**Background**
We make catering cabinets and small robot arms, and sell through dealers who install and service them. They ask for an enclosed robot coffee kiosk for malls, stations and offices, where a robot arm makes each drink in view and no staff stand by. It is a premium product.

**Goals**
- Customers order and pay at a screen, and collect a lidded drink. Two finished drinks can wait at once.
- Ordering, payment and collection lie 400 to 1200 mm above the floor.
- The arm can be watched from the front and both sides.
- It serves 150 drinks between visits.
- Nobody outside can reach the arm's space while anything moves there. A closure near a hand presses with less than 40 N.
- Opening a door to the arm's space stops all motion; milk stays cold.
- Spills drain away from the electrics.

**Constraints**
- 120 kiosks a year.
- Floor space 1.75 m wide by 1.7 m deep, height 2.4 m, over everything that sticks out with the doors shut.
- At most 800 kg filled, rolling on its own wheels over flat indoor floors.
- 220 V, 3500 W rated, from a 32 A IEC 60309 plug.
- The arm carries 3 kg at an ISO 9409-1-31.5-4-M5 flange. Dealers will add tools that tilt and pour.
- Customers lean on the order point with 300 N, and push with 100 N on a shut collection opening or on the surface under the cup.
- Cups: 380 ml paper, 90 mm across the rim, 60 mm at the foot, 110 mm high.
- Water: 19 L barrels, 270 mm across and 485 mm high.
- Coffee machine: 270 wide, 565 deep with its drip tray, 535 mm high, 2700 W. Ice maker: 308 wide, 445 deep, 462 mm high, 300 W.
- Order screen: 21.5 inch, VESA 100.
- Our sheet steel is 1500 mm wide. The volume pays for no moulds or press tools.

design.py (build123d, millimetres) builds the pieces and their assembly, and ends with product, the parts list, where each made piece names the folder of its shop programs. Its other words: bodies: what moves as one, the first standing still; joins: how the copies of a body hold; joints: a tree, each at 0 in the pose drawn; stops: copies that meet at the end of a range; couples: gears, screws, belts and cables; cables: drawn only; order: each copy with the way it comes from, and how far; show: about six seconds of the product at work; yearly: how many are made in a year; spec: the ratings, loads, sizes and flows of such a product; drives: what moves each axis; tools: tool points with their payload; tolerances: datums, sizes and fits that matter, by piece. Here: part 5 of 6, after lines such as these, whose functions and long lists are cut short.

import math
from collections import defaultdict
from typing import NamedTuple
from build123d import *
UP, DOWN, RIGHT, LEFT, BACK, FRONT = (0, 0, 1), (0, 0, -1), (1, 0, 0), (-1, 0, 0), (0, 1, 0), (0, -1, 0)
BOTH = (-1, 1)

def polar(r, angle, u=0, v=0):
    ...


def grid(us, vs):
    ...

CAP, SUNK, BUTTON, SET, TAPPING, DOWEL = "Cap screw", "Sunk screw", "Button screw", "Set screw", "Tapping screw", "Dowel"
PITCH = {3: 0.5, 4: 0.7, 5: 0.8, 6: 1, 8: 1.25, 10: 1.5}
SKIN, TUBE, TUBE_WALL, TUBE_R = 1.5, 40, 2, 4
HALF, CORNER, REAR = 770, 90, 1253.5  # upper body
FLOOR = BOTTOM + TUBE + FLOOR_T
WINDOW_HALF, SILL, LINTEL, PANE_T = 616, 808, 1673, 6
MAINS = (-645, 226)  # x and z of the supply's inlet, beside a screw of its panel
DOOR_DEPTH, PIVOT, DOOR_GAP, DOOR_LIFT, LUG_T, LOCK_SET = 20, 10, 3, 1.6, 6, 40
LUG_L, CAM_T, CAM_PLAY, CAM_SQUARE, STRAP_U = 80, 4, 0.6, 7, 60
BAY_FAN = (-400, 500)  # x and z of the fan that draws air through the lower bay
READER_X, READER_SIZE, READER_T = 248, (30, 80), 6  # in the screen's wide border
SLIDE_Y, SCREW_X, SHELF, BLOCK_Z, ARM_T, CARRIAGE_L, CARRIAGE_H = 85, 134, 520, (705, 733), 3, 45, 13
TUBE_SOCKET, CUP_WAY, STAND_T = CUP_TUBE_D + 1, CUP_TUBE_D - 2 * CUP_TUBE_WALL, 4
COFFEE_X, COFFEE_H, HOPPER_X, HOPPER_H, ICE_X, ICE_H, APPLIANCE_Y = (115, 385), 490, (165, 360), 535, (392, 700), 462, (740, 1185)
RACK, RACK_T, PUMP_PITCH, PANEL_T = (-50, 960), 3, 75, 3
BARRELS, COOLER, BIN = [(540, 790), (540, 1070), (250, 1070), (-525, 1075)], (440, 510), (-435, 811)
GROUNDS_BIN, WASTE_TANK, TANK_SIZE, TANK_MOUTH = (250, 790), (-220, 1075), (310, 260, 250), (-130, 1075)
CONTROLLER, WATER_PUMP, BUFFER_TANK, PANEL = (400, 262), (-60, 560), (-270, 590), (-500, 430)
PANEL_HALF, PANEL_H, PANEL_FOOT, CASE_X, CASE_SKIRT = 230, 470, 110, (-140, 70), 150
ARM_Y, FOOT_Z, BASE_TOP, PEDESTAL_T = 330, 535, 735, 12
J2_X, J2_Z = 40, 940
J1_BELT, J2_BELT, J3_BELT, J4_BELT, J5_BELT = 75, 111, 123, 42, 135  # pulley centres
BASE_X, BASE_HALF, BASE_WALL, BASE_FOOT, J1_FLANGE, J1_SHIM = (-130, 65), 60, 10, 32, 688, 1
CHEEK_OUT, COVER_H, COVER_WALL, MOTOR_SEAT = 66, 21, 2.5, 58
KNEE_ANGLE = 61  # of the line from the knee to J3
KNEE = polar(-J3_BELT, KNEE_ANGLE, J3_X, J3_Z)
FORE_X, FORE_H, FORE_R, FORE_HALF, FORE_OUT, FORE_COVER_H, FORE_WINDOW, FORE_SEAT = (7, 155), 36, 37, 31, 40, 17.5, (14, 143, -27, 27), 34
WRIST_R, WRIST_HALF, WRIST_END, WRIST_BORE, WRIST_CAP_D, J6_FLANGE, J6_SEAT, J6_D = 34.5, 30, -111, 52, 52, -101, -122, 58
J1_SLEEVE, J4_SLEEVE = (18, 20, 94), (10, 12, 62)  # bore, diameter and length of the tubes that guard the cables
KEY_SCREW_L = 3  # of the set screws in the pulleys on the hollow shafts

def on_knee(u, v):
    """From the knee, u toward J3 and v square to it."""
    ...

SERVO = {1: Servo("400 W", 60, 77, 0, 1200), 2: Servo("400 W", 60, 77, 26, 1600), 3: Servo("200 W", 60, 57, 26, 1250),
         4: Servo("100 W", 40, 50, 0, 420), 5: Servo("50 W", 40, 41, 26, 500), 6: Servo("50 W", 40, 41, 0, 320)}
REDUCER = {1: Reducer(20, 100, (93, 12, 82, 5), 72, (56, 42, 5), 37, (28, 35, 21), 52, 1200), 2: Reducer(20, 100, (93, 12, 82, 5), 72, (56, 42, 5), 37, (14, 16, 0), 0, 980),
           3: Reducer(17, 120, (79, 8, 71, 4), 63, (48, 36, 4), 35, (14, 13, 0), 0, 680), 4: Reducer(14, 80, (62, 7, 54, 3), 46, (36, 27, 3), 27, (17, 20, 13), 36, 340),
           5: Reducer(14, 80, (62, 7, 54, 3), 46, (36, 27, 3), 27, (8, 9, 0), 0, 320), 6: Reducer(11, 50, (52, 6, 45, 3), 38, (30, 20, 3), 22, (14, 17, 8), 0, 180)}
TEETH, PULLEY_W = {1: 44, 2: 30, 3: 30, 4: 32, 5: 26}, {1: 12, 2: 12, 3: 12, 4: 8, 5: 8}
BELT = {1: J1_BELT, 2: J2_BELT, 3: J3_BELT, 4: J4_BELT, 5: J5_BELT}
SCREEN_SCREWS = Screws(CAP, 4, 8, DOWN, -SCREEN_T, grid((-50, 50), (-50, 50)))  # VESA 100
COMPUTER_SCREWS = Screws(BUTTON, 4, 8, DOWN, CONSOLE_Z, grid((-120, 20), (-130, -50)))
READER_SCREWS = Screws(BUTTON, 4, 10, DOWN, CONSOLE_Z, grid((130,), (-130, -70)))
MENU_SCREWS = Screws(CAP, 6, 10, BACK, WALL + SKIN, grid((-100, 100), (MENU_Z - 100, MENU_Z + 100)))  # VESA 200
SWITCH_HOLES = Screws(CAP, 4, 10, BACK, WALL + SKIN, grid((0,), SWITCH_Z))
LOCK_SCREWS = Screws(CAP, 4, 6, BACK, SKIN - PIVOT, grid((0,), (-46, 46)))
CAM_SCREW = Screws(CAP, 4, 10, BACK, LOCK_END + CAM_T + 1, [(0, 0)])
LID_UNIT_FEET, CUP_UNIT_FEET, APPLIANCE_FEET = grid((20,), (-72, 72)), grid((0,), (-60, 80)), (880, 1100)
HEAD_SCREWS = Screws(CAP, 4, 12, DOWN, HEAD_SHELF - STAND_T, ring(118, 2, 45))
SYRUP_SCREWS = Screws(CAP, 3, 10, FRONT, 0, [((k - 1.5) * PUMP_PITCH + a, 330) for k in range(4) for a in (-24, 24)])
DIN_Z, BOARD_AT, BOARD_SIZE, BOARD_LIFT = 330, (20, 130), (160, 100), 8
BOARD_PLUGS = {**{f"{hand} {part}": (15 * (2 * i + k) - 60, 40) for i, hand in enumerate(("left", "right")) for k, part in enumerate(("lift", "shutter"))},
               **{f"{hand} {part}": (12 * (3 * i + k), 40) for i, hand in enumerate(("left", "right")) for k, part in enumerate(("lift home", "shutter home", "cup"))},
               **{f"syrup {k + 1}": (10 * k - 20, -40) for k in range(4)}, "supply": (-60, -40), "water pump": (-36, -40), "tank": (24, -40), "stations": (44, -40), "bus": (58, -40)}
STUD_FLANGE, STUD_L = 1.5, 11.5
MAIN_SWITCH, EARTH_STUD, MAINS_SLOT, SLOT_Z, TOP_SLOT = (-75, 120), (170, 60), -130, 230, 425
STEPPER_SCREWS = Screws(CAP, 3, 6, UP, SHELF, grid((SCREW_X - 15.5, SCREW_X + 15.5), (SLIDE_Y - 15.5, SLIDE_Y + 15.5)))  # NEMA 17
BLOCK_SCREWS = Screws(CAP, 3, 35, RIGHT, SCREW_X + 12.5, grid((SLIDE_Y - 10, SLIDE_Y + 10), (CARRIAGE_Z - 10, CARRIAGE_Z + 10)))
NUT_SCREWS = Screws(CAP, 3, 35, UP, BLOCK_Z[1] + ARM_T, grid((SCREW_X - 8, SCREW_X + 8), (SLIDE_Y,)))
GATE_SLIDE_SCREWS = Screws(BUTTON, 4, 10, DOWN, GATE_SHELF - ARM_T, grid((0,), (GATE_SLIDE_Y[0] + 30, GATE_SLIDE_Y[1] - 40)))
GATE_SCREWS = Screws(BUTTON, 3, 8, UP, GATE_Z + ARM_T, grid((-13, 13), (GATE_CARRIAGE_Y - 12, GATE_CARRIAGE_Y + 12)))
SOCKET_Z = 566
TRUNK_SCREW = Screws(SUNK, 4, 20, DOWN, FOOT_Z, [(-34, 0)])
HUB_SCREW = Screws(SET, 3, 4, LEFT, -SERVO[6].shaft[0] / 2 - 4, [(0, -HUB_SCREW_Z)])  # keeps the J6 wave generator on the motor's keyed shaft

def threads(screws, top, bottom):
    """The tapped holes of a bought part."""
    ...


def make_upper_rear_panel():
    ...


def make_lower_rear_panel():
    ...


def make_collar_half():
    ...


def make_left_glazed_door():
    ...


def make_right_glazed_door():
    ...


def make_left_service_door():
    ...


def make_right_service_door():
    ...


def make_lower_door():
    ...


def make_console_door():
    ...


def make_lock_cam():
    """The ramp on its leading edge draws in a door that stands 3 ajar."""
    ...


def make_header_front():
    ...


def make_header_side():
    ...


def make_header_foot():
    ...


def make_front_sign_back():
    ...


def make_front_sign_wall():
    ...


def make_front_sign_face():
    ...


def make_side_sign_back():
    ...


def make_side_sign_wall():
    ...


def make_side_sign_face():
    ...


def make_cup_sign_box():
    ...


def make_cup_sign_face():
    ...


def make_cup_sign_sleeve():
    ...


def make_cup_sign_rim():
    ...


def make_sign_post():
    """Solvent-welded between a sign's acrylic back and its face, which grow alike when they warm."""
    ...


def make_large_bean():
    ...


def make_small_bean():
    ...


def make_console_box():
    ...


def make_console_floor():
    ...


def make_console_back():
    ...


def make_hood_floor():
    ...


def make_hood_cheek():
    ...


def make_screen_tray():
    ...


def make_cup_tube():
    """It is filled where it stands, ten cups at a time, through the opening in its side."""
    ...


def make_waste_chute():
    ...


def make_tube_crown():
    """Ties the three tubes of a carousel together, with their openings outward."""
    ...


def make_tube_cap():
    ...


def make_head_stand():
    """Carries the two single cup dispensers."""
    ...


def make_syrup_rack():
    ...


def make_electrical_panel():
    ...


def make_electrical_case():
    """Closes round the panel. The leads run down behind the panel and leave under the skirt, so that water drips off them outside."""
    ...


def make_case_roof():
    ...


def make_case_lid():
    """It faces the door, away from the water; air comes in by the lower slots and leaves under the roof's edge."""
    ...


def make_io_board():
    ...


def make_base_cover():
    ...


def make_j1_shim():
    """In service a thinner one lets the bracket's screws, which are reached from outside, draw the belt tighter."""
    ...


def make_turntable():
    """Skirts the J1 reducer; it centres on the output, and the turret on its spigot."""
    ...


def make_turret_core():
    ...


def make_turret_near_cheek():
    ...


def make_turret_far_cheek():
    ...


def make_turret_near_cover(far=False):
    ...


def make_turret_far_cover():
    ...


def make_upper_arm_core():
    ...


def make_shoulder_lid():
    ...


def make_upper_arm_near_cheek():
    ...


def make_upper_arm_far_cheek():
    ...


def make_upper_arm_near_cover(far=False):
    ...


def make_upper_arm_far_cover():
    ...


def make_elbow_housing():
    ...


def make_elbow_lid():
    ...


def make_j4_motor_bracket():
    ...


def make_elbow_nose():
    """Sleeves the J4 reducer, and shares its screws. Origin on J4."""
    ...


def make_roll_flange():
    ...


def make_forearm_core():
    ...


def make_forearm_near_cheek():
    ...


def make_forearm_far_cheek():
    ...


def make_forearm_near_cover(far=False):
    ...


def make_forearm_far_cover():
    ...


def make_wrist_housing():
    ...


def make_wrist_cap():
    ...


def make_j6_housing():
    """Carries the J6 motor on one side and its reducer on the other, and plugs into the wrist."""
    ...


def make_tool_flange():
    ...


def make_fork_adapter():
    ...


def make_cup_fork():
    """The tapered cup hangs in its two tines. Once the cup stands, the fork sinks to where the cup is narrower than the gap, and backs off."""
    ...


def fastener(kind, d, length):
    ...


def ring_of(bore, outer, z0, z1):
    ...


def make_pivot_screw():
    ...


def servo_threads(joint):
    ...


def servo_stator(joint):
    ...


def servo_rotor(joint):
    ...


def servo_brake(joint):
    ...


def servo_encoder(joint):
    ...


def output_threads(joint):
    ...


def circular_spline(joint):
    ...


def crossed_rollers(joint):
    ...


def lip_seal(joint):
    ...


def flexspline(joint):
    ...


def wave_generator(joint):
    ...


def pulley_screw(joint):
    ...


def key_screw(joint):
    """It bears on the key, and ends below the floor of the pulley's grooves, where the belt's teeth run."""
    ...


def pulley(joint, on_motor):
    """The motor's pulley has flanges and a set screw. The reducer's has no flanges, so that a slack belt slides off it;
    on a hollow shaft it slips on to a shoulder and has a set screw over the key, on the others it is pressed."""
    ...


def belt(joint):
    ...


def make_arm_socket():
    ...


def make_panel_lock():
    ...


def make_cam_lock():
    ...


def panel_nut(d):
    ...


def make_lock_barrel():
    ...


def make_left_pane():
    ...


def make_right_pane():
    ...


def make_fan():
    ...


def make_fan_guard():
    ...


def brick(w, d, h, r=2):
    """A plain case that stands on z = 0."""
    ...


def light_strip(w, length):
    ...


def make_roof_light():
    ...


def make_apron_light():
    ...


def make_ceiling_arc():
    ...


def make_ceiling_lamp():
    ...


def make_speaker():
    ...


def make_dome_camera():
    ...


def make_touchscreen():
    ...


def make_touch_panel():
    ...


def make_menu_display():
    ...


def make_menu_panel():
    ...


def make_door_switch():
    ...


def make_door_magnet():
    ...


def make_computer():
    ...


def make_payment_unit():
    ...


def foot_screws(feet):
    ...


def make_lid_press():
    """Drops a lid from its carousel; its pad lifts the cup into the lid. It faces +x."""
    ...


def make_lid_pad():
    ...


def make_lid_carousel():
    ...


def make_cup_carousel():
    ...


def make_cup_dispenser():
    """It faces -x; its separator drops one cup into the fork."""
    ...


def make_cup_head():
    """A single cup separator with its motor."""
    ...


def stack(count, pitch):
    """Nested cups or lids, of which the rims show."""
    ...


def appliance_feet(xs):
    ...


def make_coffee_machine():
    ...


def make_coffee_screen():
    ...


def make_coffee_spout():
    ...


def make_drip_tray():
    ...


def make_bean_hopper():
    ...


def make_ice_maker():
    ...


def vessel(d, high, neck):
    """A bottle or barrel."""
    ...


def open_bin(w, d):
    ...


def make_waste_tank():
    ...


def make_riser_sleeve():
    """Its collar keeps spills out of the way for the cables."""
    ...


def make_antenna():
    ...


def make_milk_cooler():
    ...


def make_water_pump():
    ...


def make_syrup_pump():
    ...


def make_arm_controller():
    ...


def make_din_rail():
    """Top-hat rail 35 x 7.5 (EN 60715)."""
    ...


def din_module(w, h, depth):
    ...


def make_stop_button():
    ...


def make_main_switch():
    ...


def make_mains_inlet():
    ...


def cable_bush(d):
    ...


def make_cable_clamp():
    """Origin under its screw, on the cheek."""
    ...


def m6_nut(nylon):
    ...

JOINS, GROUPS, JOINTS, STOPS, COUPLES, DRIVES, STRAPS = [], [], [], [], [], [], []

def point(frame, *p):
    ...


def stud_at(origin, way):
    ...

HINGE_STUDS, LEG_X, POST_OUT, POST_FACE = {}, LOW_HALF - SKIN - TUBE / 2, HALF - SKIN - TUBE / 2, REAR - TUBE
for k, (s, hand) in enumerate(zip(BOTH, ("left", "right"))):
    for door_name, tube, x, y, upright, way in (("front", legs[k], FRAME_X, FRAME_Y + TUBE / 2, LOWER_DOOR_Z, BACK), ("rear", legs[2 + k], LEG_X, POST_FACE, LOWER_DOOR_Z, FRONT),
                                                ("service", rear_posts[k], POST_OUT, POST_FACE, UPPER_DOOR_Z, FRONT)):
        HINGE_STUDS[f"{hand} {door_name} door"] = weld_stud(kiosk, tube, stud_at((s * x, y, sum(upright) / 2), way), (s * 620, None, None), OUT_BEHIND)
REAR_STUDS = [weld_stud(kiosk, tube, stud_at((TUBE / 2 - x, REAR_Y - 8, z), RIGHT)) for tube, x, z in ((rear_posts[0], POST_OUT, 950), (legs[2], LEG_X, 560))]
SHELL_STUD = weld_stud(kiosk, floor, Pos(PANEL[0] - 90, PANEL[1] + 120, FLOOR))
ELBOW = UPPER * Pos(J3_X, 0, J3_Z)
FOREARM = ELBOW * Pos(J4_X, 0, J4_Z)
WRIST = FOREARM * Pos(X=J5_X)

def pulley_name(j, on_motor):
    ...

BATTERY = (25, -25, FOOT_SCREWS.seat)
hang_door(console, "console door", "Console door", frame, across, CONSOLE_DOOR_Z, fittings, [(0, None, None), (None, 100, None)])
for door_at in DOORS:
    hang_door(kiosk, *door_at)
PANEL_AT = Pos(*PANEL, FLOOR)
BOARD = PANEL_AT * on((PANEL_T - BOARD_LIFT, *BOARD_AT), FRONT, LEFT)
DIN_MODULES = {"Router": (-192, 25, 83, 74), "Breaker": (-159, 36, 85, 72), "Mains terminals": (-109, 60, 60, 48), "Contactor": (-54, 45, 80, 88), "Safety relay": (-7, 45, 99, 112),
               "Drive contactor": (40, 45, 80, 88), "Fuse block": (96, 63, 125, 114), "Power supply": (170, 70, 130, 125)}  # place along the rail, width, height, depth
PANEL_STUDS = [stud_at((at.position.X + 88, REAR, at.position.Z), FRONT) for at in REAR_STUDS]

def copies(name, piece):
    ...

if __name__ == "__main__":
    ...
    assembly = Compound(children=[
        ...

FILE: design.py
        *copies("Cap screw M5x10", fastener(CAP, 5, 10)),  # Cap screw M5x10
        *copies("Motor pulley 44T", pulley(1, on_motor=True)),  # Motor pulley 44T
        *copies("Set screw M3x4", fastener(SET, 3, 4)),  # Set screw M3x4
        *copies("Set screw M3x3", fastener(SET, 3, 3)),  # Set screw M3x3
        *copies("J1 shim", make_j1_shim()),  # J1 shim
        *copies("Reducer pulley 44T bore 28", pulley(1, on_motor=False)),  # Reducer pulley 44T bore 28
        *copies("J1 belt", belt(1)),  # J1 belt
        *copies("Arm socket", make_arm_socket()),  # Arm socket
        *copies("Cap screw M3x10", fastener(CAP, 3, 10)),  # Cap screw M3x10
        *copies("Base cover", make_base_cover()),  # Base cover
        *copies("Encoder battery", brick(22, 56, 20)),  # Encoder battery
        *copies("Dowel 4x24", fastener(DOWEL, 4, 24)),  # Dowel 4x24
        *copies("Dowel 4x12", fastener(DOWEL, 4, 12)),  # Dowel 4x12
        *copies("Dowel 3x16", fastener(DOWEL, 3, 16)),  # Dowel 3x16
        *copies("Dowel 3x10", fastener(DOWEL, 3, 10)),  # Dowel 3x10
        *copies("Dowel 3x8", fastener(DOWEL, 3, 8)),  # Dowel 3x8
        *copies("Turntable", make_turntable()),  # Turntable
        *copies("J1 cable sleeve", ring_of(*J1_SLEEVE[:2], 0, J1_SLEEVE[2])),  # J1 cable sleeve
        *copies("Turret core", make_turret_core()),  # Turret core
        *copies("Cap screw M5x28", fastener(CAP, 5, 28)),  # Cap screw M5x28
        *copies("Dowel 6x20", fastener(DOWEL, 6, 20)),  # Dowel 6x20
        *copies("Turret near cheek", make_turret_near_cheek()),  # Turret near cheek
        *copies("Cap screw M5x40", fastener(CAP, 5, 40)),  # Cap screw M5x40
        *copies("J2 circular spline", circular_spline(2)),  # J2 circular spline
        *copies("J2 crossed rollers", crossed_rollers(2)),  # J2 crossed rollers
        *copies("J2 lip seal", lip_seal(2)),  # J2 lip seal
        *copies("J2 flexspline", flexspline(2)),  # J2 flexspline
        *copies("J2 wave generator", wave_generator(2)),  # J2 wave generator
        *copies("Cap screw M5x20", fastener(CAP, 5, 20)),  # Cap screw M5x20
        *copies("J2 stator", servo_stator(2)),  # J2 stator
        *copies("J2 rotor", servo_rotor(2)),  # J2 rotor
        *copies("J2 brake", servo_brake(2)),  # J2 brake
        *copies("J2 encoder", servo_encoder(2)),  # J2 encoder
        *copies("Cap screw M5x16", fastener(CAP, 5, 16)),  # Cap screw M5x16
        *copies("Motor pulley 30T", pulley(2, on_motor=True)),  # Motor pulley 30T
        *copies("Upper arm core", make_upper_arm_core()),  # Upper arm core
        *copies("Cap screw M5x18", fastener(CAP, 5, 18)),  # Cap screw M5x18
        *copies("Shoulder lid", make_shoulder_lid()),  # Shoulder lid
        *copies("Sunk screw M4x12", fastener(SUNK, 4, 12)),  # Sunk screw M4x12
        *copies("Bearing 6805 inner", ring_of(25, 28.8, 0, 7)),  # Bearing 6805 inner
        *copies("Bearing 6805 outer", ring_of(28.9, 37, 0, 7)),  # Bearing 6805 outer
        *copies("Turret far cheek", make_turret_far_cheek()),  # Turret far cheek
        *copies("Cable bush 19", cable_bush(19)),  # Cable bush 19
        *copies("Reducer pulley 30T bore 14", pulley(2, on_motor=False)),  # Reducer pulley 30T bore 14
        *copies("J2 belt", belt(2)),  # J2 belt
        *copies("Turret near cover", make_turret_near_cover()),  # Turret near cover
        *copies("Turret far cover", make_turret_far_cover()),  # Turret far cover
        *copies("Upper arm near cheek", make_upper_arm_near_cheek()),  # Upper arm near cheek
        *copies("Cap screw M5x45", fastener(CAP, 5, 45)),  # Cap screw M5x45
        *copies("J3 circular spline", circular_spline(3)),  # J3 circular spline
        *copies("J3 crossed rollers", crossed_rollers(3)),  # J3 crossed rollers
        *copies("J3 lip seal", lip_seal(3)),  # J3 lip seal
        *copies("J3 flexspline", flexspline(3)),  # J3 flexspline
        *copies("J3 wave generator", wave_generator(3)),  # J3 wave generator
        *copies("Cap screw M4x16", fastener(CAP, 4, 16)),  # Cap screw M4x16
        *copies("J3 stator", servo_stator(3)),  # J3 stator
        *copies("J3 rotor", servo_rotor(3)),  # J3 rotor
        *copies("J3 brake", servo_brake(3)),  # J3 brake
        *copies("J3 encoder", servo_encoder(3)),  # J3 encoder
        *copies("Elbow housing", make_elbow_housing()),  # Elbow housing
        *copies("Cap screw M4x12", fastener(CAP, 4, 12)),  # Cap screw M4x12
        *copies("J4 circular spline", circular_spline(4)),  # J4 circular spline
        *copies("J4 crossed rollers", crossed_rollers(4)),  # J4 crossed rollers
        *copies("J4 lip seal", lip_seal(4)),  # J4 lip seal
        *copies("J4 flexspline", flexspline(4)),  # J4 flexspline
        *copies("J4 wave generator", wave_generator(4)),  # J4 wave generator
        *copies("Elbow nose", make_elbow_nose()),  # Elbow nose
        *copies("Cap screw M3x25", fastener(CAP, 3, 25)),  # Cap screw M3x25
        *copies("J4 motor bracket", make_j4_motor_bracket()),  # J4 motor bracket
        *copies("J4 stator", servo_stator(4)),  # J4 stator
        *copies("J4 rotor", servo_rotor(4)),  # J4 rotor
        *copies("J4 encoder", servo_encoder(4)),  # J4 encoder
        *copies("Motor pulley 32T", pulley(4, on_motor=True)),  # Motor pulley 32T
        *copies("Reducer pulley 32T bore 17", pulley(4, on_motor=False)),  # Reducer pulley 32T bore 17
        *copies("J4 belt", belt(4)),  # J4 belt
        *copies("Dowel 4x10", fastener(DOWEL, 4, 10)),  # Dowel 4x10
        *copies("Elbow lid", make_elbow_lid()),  # Elbow lid
        *copies("Sunk screw M3x16", fastener(SUNK, 3, 16)),  # Sunk screw M3x16
        *copies("Upper arm far cheek", make_upper_arm_far_cheek()),  # Upper arm far cheek
        *copies("Cable clamp", make_cable_clamp()),  # Cable clamp
        *copies("J3 belt", belt(3)),  # J3 belt
        *copies("Upper arm near cover", make_upper_arm_near_cover()),  # Upper arm near cover
        *copies("Upper arm far cover", make_upper_arm_far_cover()),  # Upper arm far cover
        *copies("Roll flange", make_roll_flange()),  # Roll flange
        *copies("J4 cable sleeve", ring_of(*J4_SLEEVE[:2], 0, J4_SLEEVE[2])),  # J4 cable sleeve
        *copies("Forearm core", make_forearm_core()),  # Forearm core
        *copies("Cap screw M3x20", fastener(CAP, 3, 20)),  # Cap screw M3x20
        *copies("Forearm near cheek", make_forearm_near_cheek()),  # Forearm near cheek
        *copies("Cap screw M3x16", fastener(CAP, 3, 16)),  # Cap screw M3x16
        *copies("J5 circular spline", circular_spline(5)),  # J5 circular spline
        *copies("J5 crossed rollers", crossed_rollers(5)),  # J5 crossed rollers
        *copies("J5 lip seal", lip_seal(5)),  # J5 lip seal
        *copies("J5 flexspline", flexspline(5)),  # J5 flexspline
        *copies("J5 wave generator", wave_generator(5)),  # J5 wave generator
        *copies("J5 stator", servo_stator(5)),  # J5 stator
        *copies("J5 rotor", servo_rotor(5)),  # J5 rotor
        *copies("J5 brake", servo_brake(5)),  # J5 brake
        *copies("Motor pulley 26T", pulley(5, on_motor=True)),  # Motor pulley 26T
        *copies("J5 encoder", servo_encoder(5)),  # J5 encoder
        *copies("Wrist housing", make_wrist_housing()),  # Wrist housing

        *copies("Wrist cap", make_wrist_cap()),  # Wrist cap
        *copies("Sunk screw M3x10", fastener(SUNK, 3, 10)),  # Sunk screw M3x10
        *copies("Bearing 6804 inner", ring_of(20, 23.8, 0, 7)),  # Bearing 6804 inner
        *copies("Bearing 6804 outer", ring_of(23.9, 32, 0, 7)),  # Bearing 6804 outer
        *copies("Forearm far cheek", make_forearm_far_cheek()),  # Forearm far cheek
        *copies("Cable bush 14", cable_bush(14)),  # Cable bush 14
        *copies("Reducer pulley 26T bore 8", pulley(5, on_motor=False)),  # Reducer pulley 26T bore 8
        *copies("J5 belt", belt(5)),  # J5 belt
        *copies("Forearm near cover", make_forearm_near_cover()),  # Forearm near cover
        *copies("Forearm far cover", make_forearm_far_cover()),  # Forearm far cover
        *copies("J6 housing", make_j6_housing()),  # J6 housing
        *copies("J6 stator", servo_stator(6)),  # J6 stator
        *copies("J6 rotor", servo_rotor(6)),  # J6 rotor
        *copies("J6 encoder", servo_encoder(6)),  # J6 encoder
        *copies("J6 circular spline", circular_spline(6)),  # J6 circular spline
        *copies("J6 crossed rollers", crossed_rollers(6)),  # J6 crossed rollers
        *copies("J6 lip seal", lip_seal(6)),  # J6 lip seal
        *copies("J6 flexspline", flexspline(6)),  # J6 flexspline
        *copies("J6 wave generator", wave_generator(6)),  # J6 wave generator
        *copies("Tool flange", make_tool_flange()),  # Tool flange
        *copies("Dowel 5x10", fastener(DOWEL, 5, 10)),  # Dowel 5x10
        *copies("Fork adapter", make_fork_adapter()),  # Fork adapter
        *copies("Cup fork", make_cup_fork()),  # Cup fork
        *copies("Cap screw M10x25", fastener(CAP, 10, 25)),  # Cap screw M10x25
        *copies("Collar half", make_collar_half()),  # Collar half
        *copies("Console back", make_console_back()),  # Console back
        *copies("Console box", make_console_box()),  # Console box
        *copies("Console floor", make_console_floor()),  # Console floor
        *copies("Hood floor", make_hood_floor()),  # Hood floor
        *copies("Hood cheek", make_hood_cheek()),  # Hood cheek
        *copies("Screen tray", make_screen_tray()),  # Screen tray
        *copies("Touchscreen", make_touchscreen()),  # Touchscreen
        *copies("Touch panel", make_touch_panel()),  # Touch panel
        *copies("Card reader", brick(*READER_SIZE, READER_T, 3)),  # Card reader
        *copies("Cap screw M4x8", fastener(CAP, 4, 8)),  # Cap screw M4x8
        *copies("Computer", make_computer()),  # Computer
        *copies("Button screw M4x8", fastener(BUTTON, 4, 8)),  # Button screw M4x8
        *copies("Payment unit", make_payment_unit()),  # Payment unit
        *copies("Button screw M4x10", fastener(BUTTON, 4, 10)),  # Button screw M4x10
        *copies("Console light", light_strip(10, 258)),  # Console light
        *copies("Console door", make_console_door()),  # Console door
        *copies("Cam lock", make_cam_lock()),  # Cam lock
        *copies("Cam lock barrel", make_lock_barrel()),  # Cam lock barrel
        *copies("Panel nut M22", panel_nut(22)),  # Panel nut M22
        *copies("Door washer", ring_of(6.4, 12, 0, DOOR_LIFT)),  # Door washer
        *copies("Pivot screw", make_pivot_screw()),  # Pivot screw
        *copies("Lock cam", make_lock_cam()),  # Lock cam
        *copies("Cam washer", ring_of(4.3, 12, 0, 1)),  # Cam washer
        *copies("Cap screw M6x8", fastener(CAP, 6, 8)),  # Cap screw M6x8
        *copies("Electrical panel", make_electrical_panel()),  # Electrical panel
        *copies("Electrical case", make_electrical_case()),  # Electrical case
        *copies("Case roof", make_case_roof()),  # Case roof
        *copies("Case lid", make_case_lid()),  # Case lid
        *copies("Main switch", make_main_switch()),  # Main switch
        *copies("Standoff", ring_of(3, 4.2, 0, BOARD_LIFT)),  # Standoff
        *copies("IO board", make_io_board()),  # IO board
        *copies("DIN rail", make_din_rail()),  # DIN rail
        *copies("Button screw M3x5", fastener(BUTTON, 3, 5)),  # Button screw M3x5
        *copies("Stop button", make_stop_button()),  # Stop button
        *copies("Breaker", din_module(*DIN_MODULES["Breaker"][1:])),  # Breaker
        *copies("Mains terminals", din_module(*DIN_MODULES["Mains terminals"][1:])),  # Mains terminals
        *copies("Contactor", din_module(*DIN_MODULES["Contactor"][1:])),  # Contactor
        *copies("Safety relay", din_module(*DIN_MODULES["Safety relay"][1:])),  # Safety relay
        *copies("Drive contactor", din_module(*DIN_MODULES["Drive contactor"][1:])),  # Drive contactor
        *copies("Fuse block", din_module(*DIN_MODULES["Fuse block"][1:])),  # Fuse block
        *copies("Power supply", din_module(*DIN_MODULES["Power supply"][1:])),  # Power supply
        *copies("Router", din_module(*DIN_MODULES["Router"][1:])),  # Router
        *copies("Ceiling lamp", make_ceiling_lamp()),  # Ceiling lamp
        *copies("Speaker", make_speaker()),  # Speaker
        *copies("Dome camera", make_dome_camera()),  # Dome camera
        *copies("Ceiling arc", make_ceiling_arc()),  # Ceiling arc
        *copies("Door switch", make_door_switch()),  # Door switch
        *copies("Menu display", make_menu_display()),  # Menu display
        *copies("Menu panel", make_menu_panel()),  # Menu panel
        *copies("Cap screw M6x10", fastener(CAP, 6, 10)),  # Cap screw M6x10
        *copies("Lid press", make_lid_press()),  # Lid press
        *copies("Lid carousel", make_lid_carousel()),  # Lid carousel
        *copies("Lid pad", make_lid_pad()),  # Lid pad
        *copies("Cup tube", make_cup_tube()),  # Cup tube
        *copies("Tube crown", make_tube_crown()),  # Tube crown
        *copies("Tall stack", stack(40, 7)),  # Tall stack
        *copies("Short stack", stack(16, 8)),  # Short stack
        *copies("Cup dispenser", make_cup_dispenser()),  # Cup dispenser
        *copies("Cup carousel", make_cup_carousel()),  # Cup carousel
        *copies("Head stand", make_head_stand()),  # Head stand
        *copies("Cup head", make_cup_head()),  # Cup head
        *copies("Tube cap", make_tube_cap()),  # Tube cap
        *copies("Cap screw M6x25", fastener(CAP, 6, 25)),  # Cap screw M6x25
        *copies("Lock nut", m6_nut(nylon=True)),  # Lock nut
        *copies("Lower door", make_lower_door()),  # Lower door
        *copies("Panel lock", make_panel_lock()),  # Panel lock
        *copies("Panel lock barrel", make_lock_barrel()),  # Panel lock barrel
        *copies("Cap screw M4x6", fastener(CAP, 4, 6)),  # Cap screw M4x6
        *copies("Left glazed door", make_left_glazed_door()),  # Left glazed door
        *copies("Left pane", make_left_pane()),  # Left pane
        *copies("Door magnet", make_door_magnet()),  # Door magnet
        *copies("Left service door", make_left_service_door()),  # Left service door
        *copies("Fan", make_fan()),  # Fan
        *copies("Fan guard", make_fan_guard()),  # Fan guard
        *copies("Tapping screw 4.2x13", fastener(TAPPING, 4.2, 13)),  # Tapping screw 4.2x13
        *copies("Right glazed door", make_right_glazed_door()),  # Right glazed door
        *copies("Right pane", make_right_pane()),  # Right pane
        *copies("Right service door", make_right_service_door()),  # Right service door
        *copies("Coffee machine", make_coffee_machine()),  # Coffee machine
        *copies("Coffee screen", make_coffee_screen()),  # Coffee screen
        *copies("Coffee spout", make_coffee_spout()),  # Coffee spout
        *copies("Drip tray", make_drip_tray()),  # Drip tray
        *copies("Bean hopper", make_bean_hopper()),  # Bean hopper
        *copies("Ice maker", make_ice_maker()),  # Ice maker
        *copies("Syrup rack", make_syrup_rack()),  # Syrup rack
        *copies("Syrup pump", make_syrup_pump()),  # Syrup pump
        *copies("Syrup bottle", vessel(70, 260, 28)),  # Syrup bottle
        *copies("Arm controller", make_arm_controller()),  # Arm controller
        *copies("Water pump", make_water_pump()),  # Water pump
        *copies("Buffer tank", vessel(170, 280, 60)),  # Buffer tank
        *copies("Milk cooler", make_milk_cooler()),  # Milk cooler
        *copies("Waste bin", open_bin(450, 250)),  # Waste bin
        *copies("Grounds bin", open_bin(240, 240)),  # Grounds bin
        *copies("Waste tank", make_waste_tank()),  # Waste tank
        *copies("Waste chute", make_waste_chute()),  # Waste chute
        *copies("Riser sleeve", make_riser_sleeve()),  # Riser sleeve
        *copies("Water barrel", vessel(270, 485, 56)),  # Water barrel
        *copies("Header front", make_header_front()),  # Header front
        *copies("Header side", make_header_side()),  # Header side
        *copies("Header foot", make_header_foot()),  # Header foot
        *copies("Front sign back", make_front_sign_back()),  # Front sign back
        *copies("Cup sign box", make_cup_sign_box()),  # Cup sign box
        *copies("Front sign light", brick(700, 24, 8)),  # Front sign light
        *copies("Cup sign light", brick(120, 24, 8)),  # Cup sign light
        *copies("Front sign wall", make_front_sign_wall()),  # Front sign wall
        *copies("Front sign face", make_front_sign_face()),  # Front sign face
        *copies("Large bean", make_large_bean()),  # Large bean
        *copies("Small bean", make_small_bean()),  # Small bean
        *copies("Cup sign face", make_cup_sign_face()),  # Cup sign face
        *copies("Cup sign sleeve", make_cup_sign_sleeve()),  # Cup sign sleeve
        *copies("Cup sign rim", make_cup_sign_rim()),  # Cup sign rim
        *copies("Sign post", make_sign_post()),  # Sign post
        *copies("Antenna", make_antenna()),  # Antenna
        *copies("Side sign back", make_side_sign_back()),  # Side sign back
        *copies("Side sign light", brick(380, 24, 8)),  # Side sign light
        *copies("Side sign wall", make_side_sign_wall()),  # Side sign wall
        *copies("Side sign face", make_side_sign_face()),  # Side sign face
        *copies("Roof light", make_roof_light()),  # Roof light
        *copies("Apron light", make_apron_light()),  # Apron light
        *copies("Post light", light_strip(14, LINTEL - SILL)),  # Post light
        *copies("Side light", light_strip(10, 953)),  # Side light
        *copies("Upper rear panel", make_upper_rear_panel()),  # Upper rear panel
        *copies("Lower rear panel", make_lower_rear_panel()),  # Lower rear panel
        *copies("Mains inlet", make_mains_inlet()),  # Mains inlet
    ])


# ======================================================================== Product

WHITE, BLUE, GLOW, NAVY, ARM_WHITE = "#e4e8f6 paint", "#1414e6 plastic", "#1e9bff plastic", "#10145a plastic", "#eef1f4 paint"
MADE = {
    ("mild steel S235", WHITE): "Side rail, Cross rail, Rear rail, Front leg, Rear leg, Front post, Rear post, Roof beam, Roof rail, Pedestal leg, Pedestal stay, Pedestal plate, Caster plate, Floor, "
    "Deck rail, Sill, Mullion, Apron rib, Hinge lug, Keeper",
    ("steel DC01", WHITE): "Deck, Fascia, Roof band, Apron rim, Lower front, Lower side, Upper side, Ledge, Roof, Ceiling, Back wall, Waste niche, Syrup niche, Upper rear panel, Lower rear panel, "
    "Left glazed door, Right glazed door, Left service door, Right service door, Lower door, Console door, Header front, Header side, Header foot, "
    "Console box, Console floor, Console back, Hood floor, Hood cheek, Screen tray, Head stand",
    ("steel DC01", "zinc steel"): "Lock cam, Electrical panel, Electrical case, Case roof, Case lid, Base cover, J1 motor bracket, J1 shim, J4 motor bracket",
    ("stainless steel 304", "stainless steel"): "Lift box, Lift floor, Gate, Gate shelf, Motor shelf, Shutter arm, Syrup rack, Waste chute, Cup fork",
    ("aluminium 5052-H32", WHITE): "Front sign wall, Side sign wall",
    ("aluminium 6061-T6", ARM_WHITE): "Arm base, Turntable, Turret core, Turret near cheek, Turret far cheek, Upper arm core, Shoulder lid, Upper arm near cheek, Upper arm far cheek, "
    "Elbow housing, Elbow lid, Elbow nose, Roll flange, Forearm core, Forearm near cheek, Forearm far cheek, Wrist housing, Wrist cap, J6 housing, Tool flange, Fork adapter",
    ("aluminium 6061-T6", "aluminium"): "Nut block, Lift arm",
    ("PA12", ARM_WHITE): "Turret near cover, Turret far cover, Upper arm near cover, Upper arm far cover, Forearm near cover, Forearm far cover",
    ("PETG", "#dfe3f2 plastic"): "Cup sign box",
    ("acetal (POM)", "white plastic"): "Cup pad, Nozzle block",
    ("acrylic", "white plastic"): "Front sign back, Side sign back, Cup sign face, Cup sign rim, Large bean, Small bean, Hatch reveal, Shutter guide",
    ("acrylic", "#f0edf3 plastic"): "Counter",
    ("acrylic", BLUE): "Front sign face, Side sign face, Cup sign sleeve, Hatch frame",
    ("acrylic", GLOW): "Collar half",
    ("acrylic", NAVY): "Shutter",
    ("acrylic", "clear"): "Cup tube, Tube crown, Tube cap, Sign post",
    ("FR4", "green plastic"): "IO board",
}


def bought(title, grams, finish, material="steel", **more):
    return {"bought": title, "grams": grams, "finish": finish, "material": material, **more}


def fine_thread(male, d, start, end):
    return [{"male": male, "d": d, "pitch": 1.5, "from": start, "to": end}]


def standard(s):
    kinds = {CAP: "ISO4762 M", SUNK: "ISO10642 M", BUTTON: "ISO7380 M", SET: "ISO4026 M", TAPPING: "TAPPING ", DOWEL: "ISO2338 "}
    return {"bought": f"{kinds[s.kind]}{s.d}x{s.length}"}


def drive_parts(j):
    servo, unit = SERVO[j], REDUCER[j]
    motor = f"AC servo motor {servo.title} 220 V, {servo.frame} frame with tapped flange and short shaft {servo.shaft[0]} x {servo.shaft[1]}, 17-bit multi-turn absolute encoder" + ", 24 V spring-applied brake" * bool(servo.brake)
    gear = f"strain wave reducer size {unit.size}, {unit.ratio}:1, crossed-roller output" + ", hollow shaft" * bool(unit.spigot)
    brake = {60: 400, 40: 180}[servo.frame] * bool(servo.brake)
    share, pulleys = servo.grams - brake, {}
    hub = {} if j in BELT else {"threads": threads(HUB_SCREW, 1, 3.8)}
    parts = {"stator": bought(motor, round(0.68 * share), "black paint", threads=threads(servo_threads(j), 0, 10)), "rotor": bought(motor, round(0.25 * share), "steel"),
             "encoder": bought(motor, round(0.07 * share), "#c0281e plastic", "plastic"),
             "circular spline": bought(gear, round(0.58 * unit.grams), "blackened steel"), "crossed rollers": bought(gear, round(0.05 * unit.grams), "chrome"),
             "lip seal": bought(gear, 4, "black rubber", "rubber NBR"), "wave generator": bought(gear, round(0.17 * unit.grams), "steel", **hub),
             "flexspline": bought(gear, round(0.2 * unit.grams), "steel", threads=threads(output_threads(j), 0, 10))}
    if servo.brake:
        parts["brake"] = bought(motor, brake, "dark grey paint")
    if j in BELT:
        parts["belt"] = bought(f"timing belt HTD {2 * BELT[j] + 3 * TEETH[j]}-3M-{PULLEY_W[j] * 3 // 4}", 10, "black rubber", "rubber CR")
        wheel, grams = f"timing pulley HTD 3M, {TEETH[j]} teeth, keyed bore ", TEETH[j] * PULLEY_W[j] // 18
        pulleys = {pulley_name(j, True): bought(f"flanged {wheel}{servo.shaft[0]}", grams, "aluminium", "aluminium", threads=threads(pulley_screw(j), -0.5, 3.8)),
                   pulley_name(j, False): bought(f"{wheel}{unit.shaft[0]}", grams, "aluminium", "aluminium", threads=threads(key_screw(j), -0.4, KEY_SCREW_L - 0.1) if unit.spigot else [])}
    return {**{f"J{j} {name}": part for name, part in parts.items()}, **pulleys}


CASTER, SLIDE, ACTUATOR = "swivel caster 65 mm with brake, 300 kg", "linear guide MGN12H, 221 long", "NEMA 17 lead screw stepper 24 V 1.5 A, Tr8x8, with nut"
LID_PRESS, DISPENSER, BREWER = "lid dispenser and press with gear motor and linear actuator 24 V 30 W", "carousel cup dispenser with gear motor 24 V 15 W", "bean-to-cup coffee machine 220 V 2700 W with pump, thermostat and thermal fuse"
BRAKED, GATE_SLIDE = ACTUATOR + " and 0.25 N m power-off brake", "electric slide 24 V 12 W, 125 stroke, 28 N, with self-locking worm gear and RS-485 driver"
TOUCH, MENU, PANEL_LOCK, CAM_LOCK = "21.5 inch touch monitor 24 V 25 W with a contactless card reader in its border", "27 inch display 220 V 35 W", "flush panel lock, quarter turn", "cam lock 22 mm, quarter turn"
BOUGHT = {
    "Bearing 6805 inner": {"bought": "BEARING 6805"}, "Bearing 6805 outer": {"bought": "BEARING 6805"},
    "Bearing 6804 inner": {"bought": "BEARING 6804"}, "Bearing 6804 outer": {"bought": "BEARING 6804"},
    "Door washer": {"bought": "NYLON M6"}, "Clinch nut": {"bought": "CLINCH M6"}, "Standoff": {"bought": "STANDOFF M3x8"},
    "Earth stud": bought("flanged earthing weld stud M6x10", 4, "zinc steel", "mild steel S235", threads=[{"male": True, "d": 6, "pitch": 1, "from": (0, 0, STUD_FLANGE), "to": (0, 0, STUD_L)}]),
    "Serrated washer": bought("toothed lock washer M6, DIN 6798", 0.4, "zinc steel"), "Earth nut": {"bought": "ISO4032 M6"}, "Lock nut": {"bought": "ISO7040 M6"},
    "Cam washer": bought("ribbed lock washer 4.3 x 12 x 1", 0.8, "zinc steel"),
    "Pivot screw": bought("shoulder screw 6 x 4, M5", 4, "stainless steel", threads=[{"male": True, "d": 5, "pitch": 0.8, "from": (0, 0, 0), "to": (0, 0, -5)}]),
    "Panel lock": bought(PANEL_LOCK, 150, "#7c88a8 paint", "zinc", threads=threads(LOCK_SCREWS, 1.5, 6.8)), "Panel lock barrel": bought(PANEL_LOCK, 20, "chrome", "zinc", threads=threads(CAM_SCREW, 1.3, 12)),
    "Cam lock": bought(CAM_LOCK, 50, NAVY, "zinc", threads=fine_thread(True, 22, (0, -PIVOT, 0), (0, 4, 0))),
    "Panel nut M22": bought("thin nut M22x1.5", 8, "zinc steel", threads=fine_thread(False, 22, (0, 0, 0), (0, 0, 4))),
    **{f"Grommet {d}": bought(f"grommet for a {d} hole", d // 12, "black rubber", "rubber EPDM") for d in (16, 20, 40)},
    **{f"Cable bush {d}": bought(f"nylon cable bush for a {d} hole", 0.6, "black plastic", "PA6") for d in (14, 19)},
    "J1 cable sleeve": bought("nylon tube 20 x 18, as a cable sleeve", 6, "white plastic", "PA6"), "J4 cable sleeve": bought("nylon tube 12 x 10, as a cable sleeve", 2.4, "white plastic", "PA6"),
    "Cable clamp": bought("nylon cable clamp", 0.5, "black plastic", "PA6"), "Trunk clamp": bought("cable clamp 18 with rubber insert, M4 foot", 12, "black plastic", "PA6", threads=threads(TRUNK_SCREW, 12, 23)),
    "Cam lock barrel": bought(CAM_LOCK, 20, "chrome", "zinc", threads=threads(CAM_SCREW, 1.3, 12)),
    "Caster mount": bought(CASTER, 400, "zinc steel"), "Caster fork": bought(CASTER, 500, "#d8dcd8 plastic"), "Caster wheel": bought(CASTER, 200, "black plastic", "PA6"),
    "Front pane": bought("toughened glass 1262 x 895 x 6", 16900, "clear", "glass"),
    "Left pane": bought("toughened glass 508 x 886 x 6", 6750, "clear", "glass"), "Right pane": bought("toughened glass 508 x 554 x 6", 4200, "clear", "glass"),
    "Fan": bought("fan 120 mm 24 V 4 W", 150, "black plastic", "plastic"), "Fan guard": bought("fan guard 120 mm", 25, "white plastic", "plastic"),
    "Guide rail": bought(SLIDE, 145, "steel"), "Guide carriage": bought(SLIDE, 54, "steel", threads=threads(BLOCK_SCREWS, 31.5, 36.5)),
    "Stepper": bought(ACTUATOR, 280, "black paint", threads=threads(STEPPER_SCREWS, 3, 7.5)), "Lead screw": bought(ACTUATOR, 85, "stainless steel"),
    "Lead nut": bought(ACTUATOR, 14, "brass", "brass", threads=threads(NUT_SCREWS, 31, 34.5)),
    "Shutter stepper": bought(BRAKED, 280, "black paint", threads=threads(STEPPER_SCREWS, 3, 7.5)), "Shutter screw": bought(BRAKED, 85, "stainless steel"),
    "Shutter nut": bought(BRAKED, 14, "brass", "brass", threads=threads(NUT_SCREWS, 31, 34.5)), "Shutter brake": bought(BRAKED, 200, "dark grey paint"),
    "Gate slide": bought(GATE_SLIDE, 620, "aluminium", "aluminium", threads=threads(GATE_SLIDE_SCREWS, ARM_T, 12)), "Gate carriage": bought(GATE_SLIDE, 80, "black paint", "aluminium", threads=threads(GATE_SCREWS, ARM_T, 10)),
    "Hatch switch": bought("compact magnetic safety switch 24 V, two channels", 18, "black plastic", "plastic"), "Hatch magnet": bought("coded magnet for a compact safety switch, 8 mm range", 16, "black plastic", "ABS"),
    "Box washer": bought("heavy washer 4.3 x 12 x 1.6, DIN 7349", 1.2, "zinc steel"), "Encoder battery": bought("encoder backup battery 3.6 V, not rechargeable, in a self-adhesive holder", 30, "black plastic", "ABS"),
    "Sensor": bought("inductive proximity sensor 24 V 0.3 W, NPN, side-sensing, range 4 mm", 8, "black plastic", "plastic"),
    "Cup sensor": bought("flat photoelectric sensor 24 V 0.3 W, NPN, with background suppression, range 50 mm", 8, "black plastic", "plastic"),
    "Door switch": bought("magnetic safety switch 24 V, two channels", 40, "white plastic", "plastic", threads=threads(SWITCH_HOLES, 1.5, 13)),
    "Door magnet": bought("coded magnet for a safety switch, 8 mm range", 30, "white plastic", "ABS"),
    "Arm socket": bought("circular connector, 55 poles of 5 A, flanged, keyed", 70, "chrome", "brass"),
    "Touchscreen": bought(TOUCH, 4200, NAVY, "plastic", threads=threads(SCREEN_SCREWS, 1.5, 11)), "Touch panel": bought(TOUCH, 600, "#d6d6d0 plastic", "glass"),
    "Menu display": bought(MENU, 4000, NAVY, "plastic", threads=threads(MENU_SCREWS, 1.5, 14)), "Menu panel": bought(MENU, 900, "#fbfbff plastic", "glass"),
    "Computer": bought("fanless industrial computer 24 V 25 W", 1300, "dark grey paint", "aluminium", threads=threads(COMPUTER_SCREWS, 1.5, 11)),
    "Card reader": bought(TOUCH, 20, NAVY, "plastic"), "Antenna": bought("self-adhesive 4G puck antenna", 70, "black plastic", "ABS"),
    "Payment unit": bought("cashless payment controller 24 V 5 W, for a remote card reader", 450, "black plastic", "plastic", threads=threads(READER_SCREWS, 1.5, 13)),
    "Ceiling lamp": bought("LED panel lamp 24 V 18 W with spring clips", 450, "#ffffff plastic", "plastic"), "Speaker": bought("ceiling speaker 4 inch 6 W", 350, "#b4bad8 plastic", "plastic"),
    "Dome camera": bought("recessed dome camera 24 V 3 W", 150, "#9aa0bc plastic", "plastic"),
    **{name: bought(f"self-adhesive LED strip 24 V {watts} W, {length} long", length // 9, finish, "plastic") for name, length, watts, finish in (
        ("Roof light", 3000, 18, "#0a50dc plastic"), ("Apron light", 2140, 13, "#4a86f0 plastic"), ("Post light", 865, 5, GLOW), ("Side light", 953, 6, GLOW), ("Console light", 258, 2, GLOW),
        ("Ceiling arc", 570, 3, "#2038d8 plastic"), ("Front sign light", 700, 14, "white plastic"), ("Side sign light", 380, 8, "white plastic"), ("Cup sign light", 120, 3, "white plastic"))},
    "Lid press": bought(LID_PRESS, 6500, "#e6eaf2 plastic", threads=threads(foot_screws(LID_UNIT_FEET), 13.5, 29)), "Lid carousel": bought(LID_PRESS, 700, NAVY, "ABS"), "Lid pad": bought(LID_PRESS, 250, "stainless steel"),
    "Cup dispenser": bought(DISPENSER, 5500, "#e6eaf2 plastic", threads=threads(foot_screws(CUP_UNIT_FEET), 13.5, 29)), "Cup carousel": bought(DISPENSER, 900, NAVY, "ABS"),
    "Cup head": bought("single cup dispenser 24 V 6 W with drop sensor", 550, "white plastic", "ABS", threads=threads(HEAD_SCREWS, STAND_T, 15)),
    "Tall stack": bought("40 nested paper cups or lids, 380 ml", 400, "white plastic", "card", prop=True), "Short stack": bought("16 nested paper cups or lids, 380 ml", 160, "white plastic", "card", prop=True),
    "Coffee machine": bought(BREWER, 22000, "#8e94c0 paint", threads=threads(appliance_feet(COFFEE_X), 13.5, 29)), "Coffee screen": bought(BREWER, 500, "#0a0c30 plastic", "glass"),
    "Coffee spout": bought(BREWER, 200, "#2a2460 plastic", "plastic"), "Drip tray": bought(BREWER, 900, "#6a70a0 paint"), "Bean hopper": bought(BREWER, 1400, "#3c4468 plastic", "plastic"),
    "Ice maker": bought("ice maker and dispenser 220 V 300 W with intake pump, 3.5 L bin", 32000, "#0c0e50 paint", threads=threads(appliance_feet(ICE_X), 13.5, 29)),
    "Milk cooler": bought("compressor milk cooler 220 V 80 W, 2 to 4 C", 19000, "black paint"), "Water barrel": bought("water barrel 19 L, full", 19700, "#7fb4e6 plastic", "PET"),
    "Buffer tank": bought("buffer tank 5 L with level switches, full", 5600, "white plastic", "HDPE"), "Waste bin": bought("waste bin 50 L", 2400, "dark grey plastic", "HDPE"),
    "Grounds bin": bought("waste bin 25 L", 1500, "dark grey plastic", "HDPE"), "Waste tank": bought("waste water tank 19 L with a float switch", 1300, "light grey plastic", "HDPE"),
    "Riser sleeve": bought("flanged cable sleeve for a 70 hole", 25, "white plastic", "ABS"),
    "Water pump": bought("diaphragm water pump 24 V 36 W", 900, "black plastic", "plastic"), "Syrup bottle": bought("syrup bottle 0.7 L, full", 1000, "#b46a28 plastic", "PET"),
    "Syrup pump": bought("peristaltic pump 24 V 5 W", 110, "blue plastic", "plastic", threads=threads(SYRUP_SCREWS._replace(spots=grid((-24, 24), (0,))), RACK_T, RACK_T + 9)),
    "Syrup nozzle": bought("dosing nozzle M5 with a barb for 3 mm hose", 3, "stainless steel", "stainless steel 316", threads=[{"male": True, "d": 5, "pitch": PITCH[5], "from": (0, 0, 0), "to": (0, 0, -16)}]),
    "Drip funnel": bought("flanged drip drain 50 with a hose spigot", 45, "stainless steel", "stainless steel 304"),
    "Arm controller": bought("six-axis servo controller 220 V 1200 W", 14000, "dark grey paint"), "DIN rail": bought("top-hat rail 35 x 7.5, 416 long", 138, "zinc steel"),
    "Breaker": bought("leakage breaker 220 V 32 A 30 mA", 220, "light grey plastic", "plastic"), "Mains terminals": bought("fused terminal blocks 220 V 32 A", 180, "#c8b48c plastic", "plastic"),
    "Contactor": bought("contactor 220 V, three poles of 25 A, 24 V coil", 350, "dark grey plastic", "plastic"), "Safety relay": bought("configurable two-channel safety relay 24 V, 20 inputs, 4 outputs", 240, "yellow plastic", "plastic"),
    "Drive contactor": bought("contactor for 24 V DC, three poles of 12 A, 24 V coil", 350, "dark grey plastic", "plastic"),
    "Main switch": bought("rotary main switch 220 V 32 A for a 22 mm hole", 110, "red plastic", "plastic", threads=fine_thread(True, 22, (0, 0, 0), (0, 0, -12))),
    "Power supply": bought("power supply 220 V to 24 V 20 A", 1300, "aluminium", "aluminium"), "Router": bought("4G router 24 V 4 W", 130, "black paint"),
    "Fuse block": bought("electronic fuses 24 V 20 A, eight channels of 1 to 6 A", 350, "light grey plastic", "plastic"),
    "Stop button": bought("emergency stop button 22 mm, two contacts", 45, "red plastic", "plastic", threads=fine_thread(True, 22, (0, 0, 0), (0, 0, -12))),
    "Mains inlet": bought("mains inlet plug IEC 60309, 220 V 32 A, flanged", 170, "blue plastic", "PA6"),
}


# ======================================================================== Wiring and hoses

CABLES, LANE = [], 658  # the level at which the wiring crosses under the deck
EARTH = {"finish": "#8cc828 plastic"}


def tx(x):
    return x, None, None


def ty(y):
    return None, y, None


def tz(z):
    return None, None, z


def cable(d, start, *stops, finish="black rubber"):
    """A cable through corners that are rounded. None keeps a coordinate, and a body's name hands the cable on to that body."""
    body, corners = "cabinet", [("cabinet", Vector(*start))]
    for stop in stops:
        if isinstance(stop, str):
            body = stop
        else:
            corners.append((body, Vector(*(a if b is None else b for a, b in zip(corners[-1][1], stop)))))
    runs = [b - a for (_, a), (_, b) in zip(corners, corners[1:])]
    wants = [0, *(3.6 * d * math.tan(math.radians(a.get_angle(b)) / 2) for a, b in zip(runs, runs[1:])), 0]
    shares = [min(1, 0.97 * run.length / (a + b or 1)) for run, a, b in zip(runs, wants, wants[1:])]
    through = [(*corners[0], runs[0])]
    for k, (body, p) in enumerate(corners[1:-1]):
        a, b = runs[k].normalized(), runs[k + 1].normalized()
        half = math.radians(a.get_angle(b)) / 2
        reach = wants[k + 1] * min(shares[k:k + 2])
        through += [(body, p - a * reach, a), (body, p + (b - a).normalized() * reach * math.tan(half / 2), a + b), (body, p + b * reach, b)]
    through.append((*corners[-1], runs[-1]))
    CABLES.append({"d": d, "finish": finish, "through": [[body, [round(c, 2) for c in p], [round(c, 4) for c in way.normalized()]] for body, p, way in through]})


def spread(k, n, pitch):
    """The offset of one of n x n cables that stay side by side along x, y and z."""
    return [(i - (n - 1) / 2) * pitch for i in (k % n, k // n, (k % n + k // n) % n)]


def clock_spring(x, y, z, bend, start, turn):
    """A loop round a pitch joint from the angle start, clockwise if turn is positive, which curls in to the axis. It winds up over the longer side of the joint's range."""
    off, hand = bend * math.sqrt(2), math.copysign(1, turn)
    outer = [polar((off + bend) / math.cos(math.radians(15)), start - hand * a, x, z) for a in range(15, abs(turn), 30)]
    inner = [polar(bend / math.cos(math.radians(22.5)), start - turn - hand * (22.5 + a), *polar(off, start - turn, x, z)) for a in (0, 45, 90)]
    return [(u, y, v) for u, v in (*outer, *inner, (x, z))]


def base_coil(a, b, c):
    """One turn under the J1 sleeve."""
    level = SOCKET_Z + 8 + c
    turn = [(*polar(27, 285 + 45 * k, a, ARM_Y + b), level + 4 + 9 * k) for k in range(8)]
    return [tx(a - 22), *turn, (a, ARM_Y + b, level + 98), "J1"]


def forearm_coil(start):
    """A turn and a quarter round J4, behind its sleeve."""
    x, _, z = FOREARM.position
    spiral = [(28, 12, 45), (37, 18, 90), *((37 + a / 45, 20, a) for a in range(135, 496, 45))]
    return [tx(x + 18), *((x + u, *polar(r, start + a, ARM_Y, z)) for u, r, a in spiral), "J4"]


def arm_cables():
    """One loom a motor, of loose FEP cores in a braid: phases, earth, brake and a screened encoder line. At each joint it lies in a loop that takes up the range."""
    inlet, level, duct = BASE_X[0] + 14, SOCKET_Z + 8, on_knee(-40, 0)
    elbow, wrist, under_cover = ELBOW.position, WRIST.position, ARM_Y + CHEEK_OUT + 7.5
    clamp, motor = on_knee(80, 0), wrist.X - J5_BELT
    cable(5, (inlet, ARM_Y + 8, level - 4), tx(-J1_BELT), tz(J1_FLANGE - SERVO[1].length))
    for s in BOTH:
        cable(1.5, (inlet, ARM_Y - 7, level - 7 + s), tx(-80), (-50, ARM_Y + BATTERY[1], BATTERY[2] + 10 + 4 * s), tx(BATTERY[0] - 11))
    cable(5, (inlet, ARM_Y - 6.4, level), *base_coil(0, -6.4, 0), tz(818), (-16, ARM_Y - 46, 825), tx(J2_X - SERVO[2].frame / 2))
    for j, d in {3: 5, 4: 4, 5: 4.5, 6: 4}.items():
        a, b, c = spread(6 - j, 2, 5)
        shoulder = ARM_Y + 55 + 5.5 * (6 - j)
        to_knee = [*base_coil(a, b, c), tz(835 + c), ty(shoulder), *clock_spring(J2_X + a, shoulder, J2_Z + c, 15.6, 180, 270), "J2",
                   ty(ARM_Y + 11 - b), (J2_X + duct[0] + a, None, J2_Z + duct[1] + c), ty(under_cover + b)]
        to_elbow = [*to_knee, (J2_X + clamp[0] + a, None, J2_Z + clamp[1] + c), *clock_spring(elbow.X + a, under_cover + 4.7 * (j - 5) + 1, elbow.Z + c, 14, KNEE_ANGLE - 150, -240), "J3"]
        to_forearm = [*to_elbow, ty(ARM_Y + 30 + b), (elbow.X - 8 + a, None, wrist.Z + c), ty(ARM_Y), *forearm_coil(math.copysign(90, c))]
        to_wrist = [(motor - 32, ARM_Y, wrist.Z + 23.5), tx(motor + 26), (motor + 42, ARM_Y + 24, wrist.Z + 8), (motor + 50, ARM_Y + FORE_OUT + 9, wrist.Z), tx(wrist.X - 39),
                    *clock_spring(wrist.X, ARM_Y + FORE_OUT + 9, wrist.Z, 12.3, -150, -240), "J5"]
        way = {3: [*to_knee, (J2_X + KNEE[0], None, J2_Z + KNEE[1]), ty(ARM_Y - MOTOR_SEAT + SERVO[3].length)],
               4: [*to_elbow, ty(ARM_Y + SERVO[4].frame / 2)],
               5: [*to_forearm, (motor - SERVO[5].frame / 2, ARM_Y + 10, wrist.Z - 17)],
               6: [*to_forearm, *to_wrist, ty(ARM_Y + 4), tz(wrist.Z + J6_FLANGE + SERVO[6].length)]}[j]
        cable(d, (inlet, ARM_Y + b, level + c), *way)


def terminal(module, along=0, out=20, side=1):
    """A point on the top or bottom of a module on the DIN rail."""
    y, w, h, depth = DIN_MODULES[module]
    return point(PANEL_AT, -out, y + along, DIN_Z + side * h / 2)


def drip_loop(level, k):
    """Through a slot of the panel, down behind it, and out under the case's skirt; the lead rises from there."""
    return [tz(FLOOR + level + k), tx(PANEL[0] + 35 + k), tz(FLOOR + CASE_SKIRT - 40 + k), tx(PANEL[0] + CASE_X[1] + 35 - k)]


def lead(module, along=0, out=20):
    """From the top of a module out of the case."""
    return [terminal(module, along, out), *drip_loop(TOP_SLOT, out / 5 - 10)]


def plug(name):
    """From a plug of the IO board out of the case."""
    u, v = BOARD_PLUGS[name]
    return [point(BOARD, u, v, 1.6), tx(PANEL[0] - 40 + v / 8), *drip_loop(SLOT_Z, -v / 5)]

def panel_cables():
    top, low = FLOOR + TOP_SLOT, FLOOR + DIN_Z - 100
    inlet, (x, y, z) = terminal("Breaker", side=-1), point(PANEL_AT, MAIN_SWITCH[0], 42 - PANEL_HALF - SKIN, MAIN_SWITCH[1])
    cable(12, (MAINS[0], REAR + SKIN - 25, MAINS[1]), ty(1185), tz(LANE - 10), ty(PANEL[1] + MAINS_SLOT), tx(PANEL[0] + 125), tz(FLOOR + 100), tx(PANEL[0] + 37), tz(FLOOR + SLOT_Z), tx(x - 4), tz(z), ty(y))
    cable(7, (x + 6, y, z), ty(inlet[1]), tx(inlet[0]), tz(inlet[2]))
    for d, a, b in ((7, terminal("Breaker"), terminal("Mains terminals", 6)), (5, terminal("Mains terminals", 24), terminal("Contactor", 12)),
                    (7, terminal("Mains terminals", -6, 27), terminal("Contactor", -10, 40)),
                    (5, terminal("Mains terminals", 16, 12), terminal("Power supply", 20, 12)), (4, terminal("Contactor", 0, 60), terminal("Safety relay", -6, 60)),
                    (4, terminal("Safety relay", 6, 64), terminal("Drive contactor", 0, 64)), (5, terminal("Drive contactor", 0, 16), terminal("Fuse block", -20, 16)),
                    (4, terminal("Safety relay", 0, 84), terminal("Fuse block", -24, 84)), (6, terminal("Fuse block", 26, 70), terminal("Power supply", 0, 70)),
                    (3, terminal("Fuse block", -26, 52), terminal("Router", 0, 52))):
        cable(d, a, tz(top), (*b[:2], None), tz(b[2]))
    cable(4, terminal("Mains terminals", side=-1), tz(low + 35), tx(PANEL[0] - 70), tz(FLOOR + EARTH_STUD[1]), ty(PANEL[1] + EARTH_STUD[0]), tx(PANEL[0] - STUD_L), **EARTH)
    cable(4, terminal("Mains terminals", 10, side=-1), tz(low + 45), tx(SHELL_STUD.position.X), tz(FLOOR + 60), ty(SHELL_STUD.position.Y), tz(FLOOR + STUD_L), **EARTH)
    cable(5, terminal("Drive contactor", 0, 60, -1), tz(FLOOR + BOARD_AT[1] + BOARD_PLUGS["supply"][1]), ty(PANEL[1] + BOARD_AT[0] - BOARD_PLUGS["supply"][0]), tx(BOARD.position.X - 1.6))
    for d, source, k in ((8, lead("Contactor", 12, 40), 0), (6, lead("Mains terminals", 20, 24), 1)):
        cable(d, *source, tz(LANE - 14), tx(-300 + 14 * k), ty(232 + 12 * k), tx(CONTROLLER[0] - 150 - 20 * k), tz(FLOOR + 300))
    cable(14, (CONTROLLER[0] - 100, 215, FLOOR + 300), tz(SOCKET_Z + 8), tx(-230), ty(ARM_Y), tx(BASE_X[0] - 7))
    cable(7, *lead("Mains terminals", 8, 26), tz(LANE - 20), ty(COOLER[1] - 40), tx(COOLER[0] - 180), tz(FLOOR + 420))
    cable(3, *lead("Fuse block", 20, 90), tz(LANE - 14), tx(-330), ty(REAR - 12), tx(BAY_FAN[0]), tz(BAY_FAN[1] + 59.5))
    cable(4, *plug("water pump"), tz(FLOOR + 200), tx(WATER_PUMP[0]), ty(WATER_PUMP[1] - 40), tz(FLOOR + 81))
    cable(4, *plug("tank"), tz(FLOOR + 380), tx(BUFFER_TANK[0] - 15), ty(BUFFER_TANK[1]), tz(FLOOR + 280))
    cable(3, (BUFFER_TANK[0] + 20, BUFFER_TANK[1] - 8, FLOOR + 280), tz(FLOOR + 400), tx(TANK_MOUTH[0] - 65), ty(TANK_MOUTH[1]), tz(FLOOR + TANK_SIZE[2]))


def earth_straps():
    """Each hangs in a slack loop from one stud's nut to the other's."""
    def under(stud):
        x, y, z = point(stud, 0, 0, STUD_FLANGE + 3.3)
        return (x, y, z - 5.4), (x, y, z - 80)

    for name, frame in STRAPS:
        near, far_end = under(HINGE_STUDS[name]), under(frame * stud_at((STRAP_U, SKIN - PIVOT, 0), BACK))
        cable(3, *near, (*point(frame, 15, 40, 0)[:2], None), name, *far_end[::-1], **EARTH)
    for shell, sheet in zip(REAR_STUDS, PANEL_STUDS):
        cable(3, *under(shell), *under(sheet)[::-1], **EARTH)
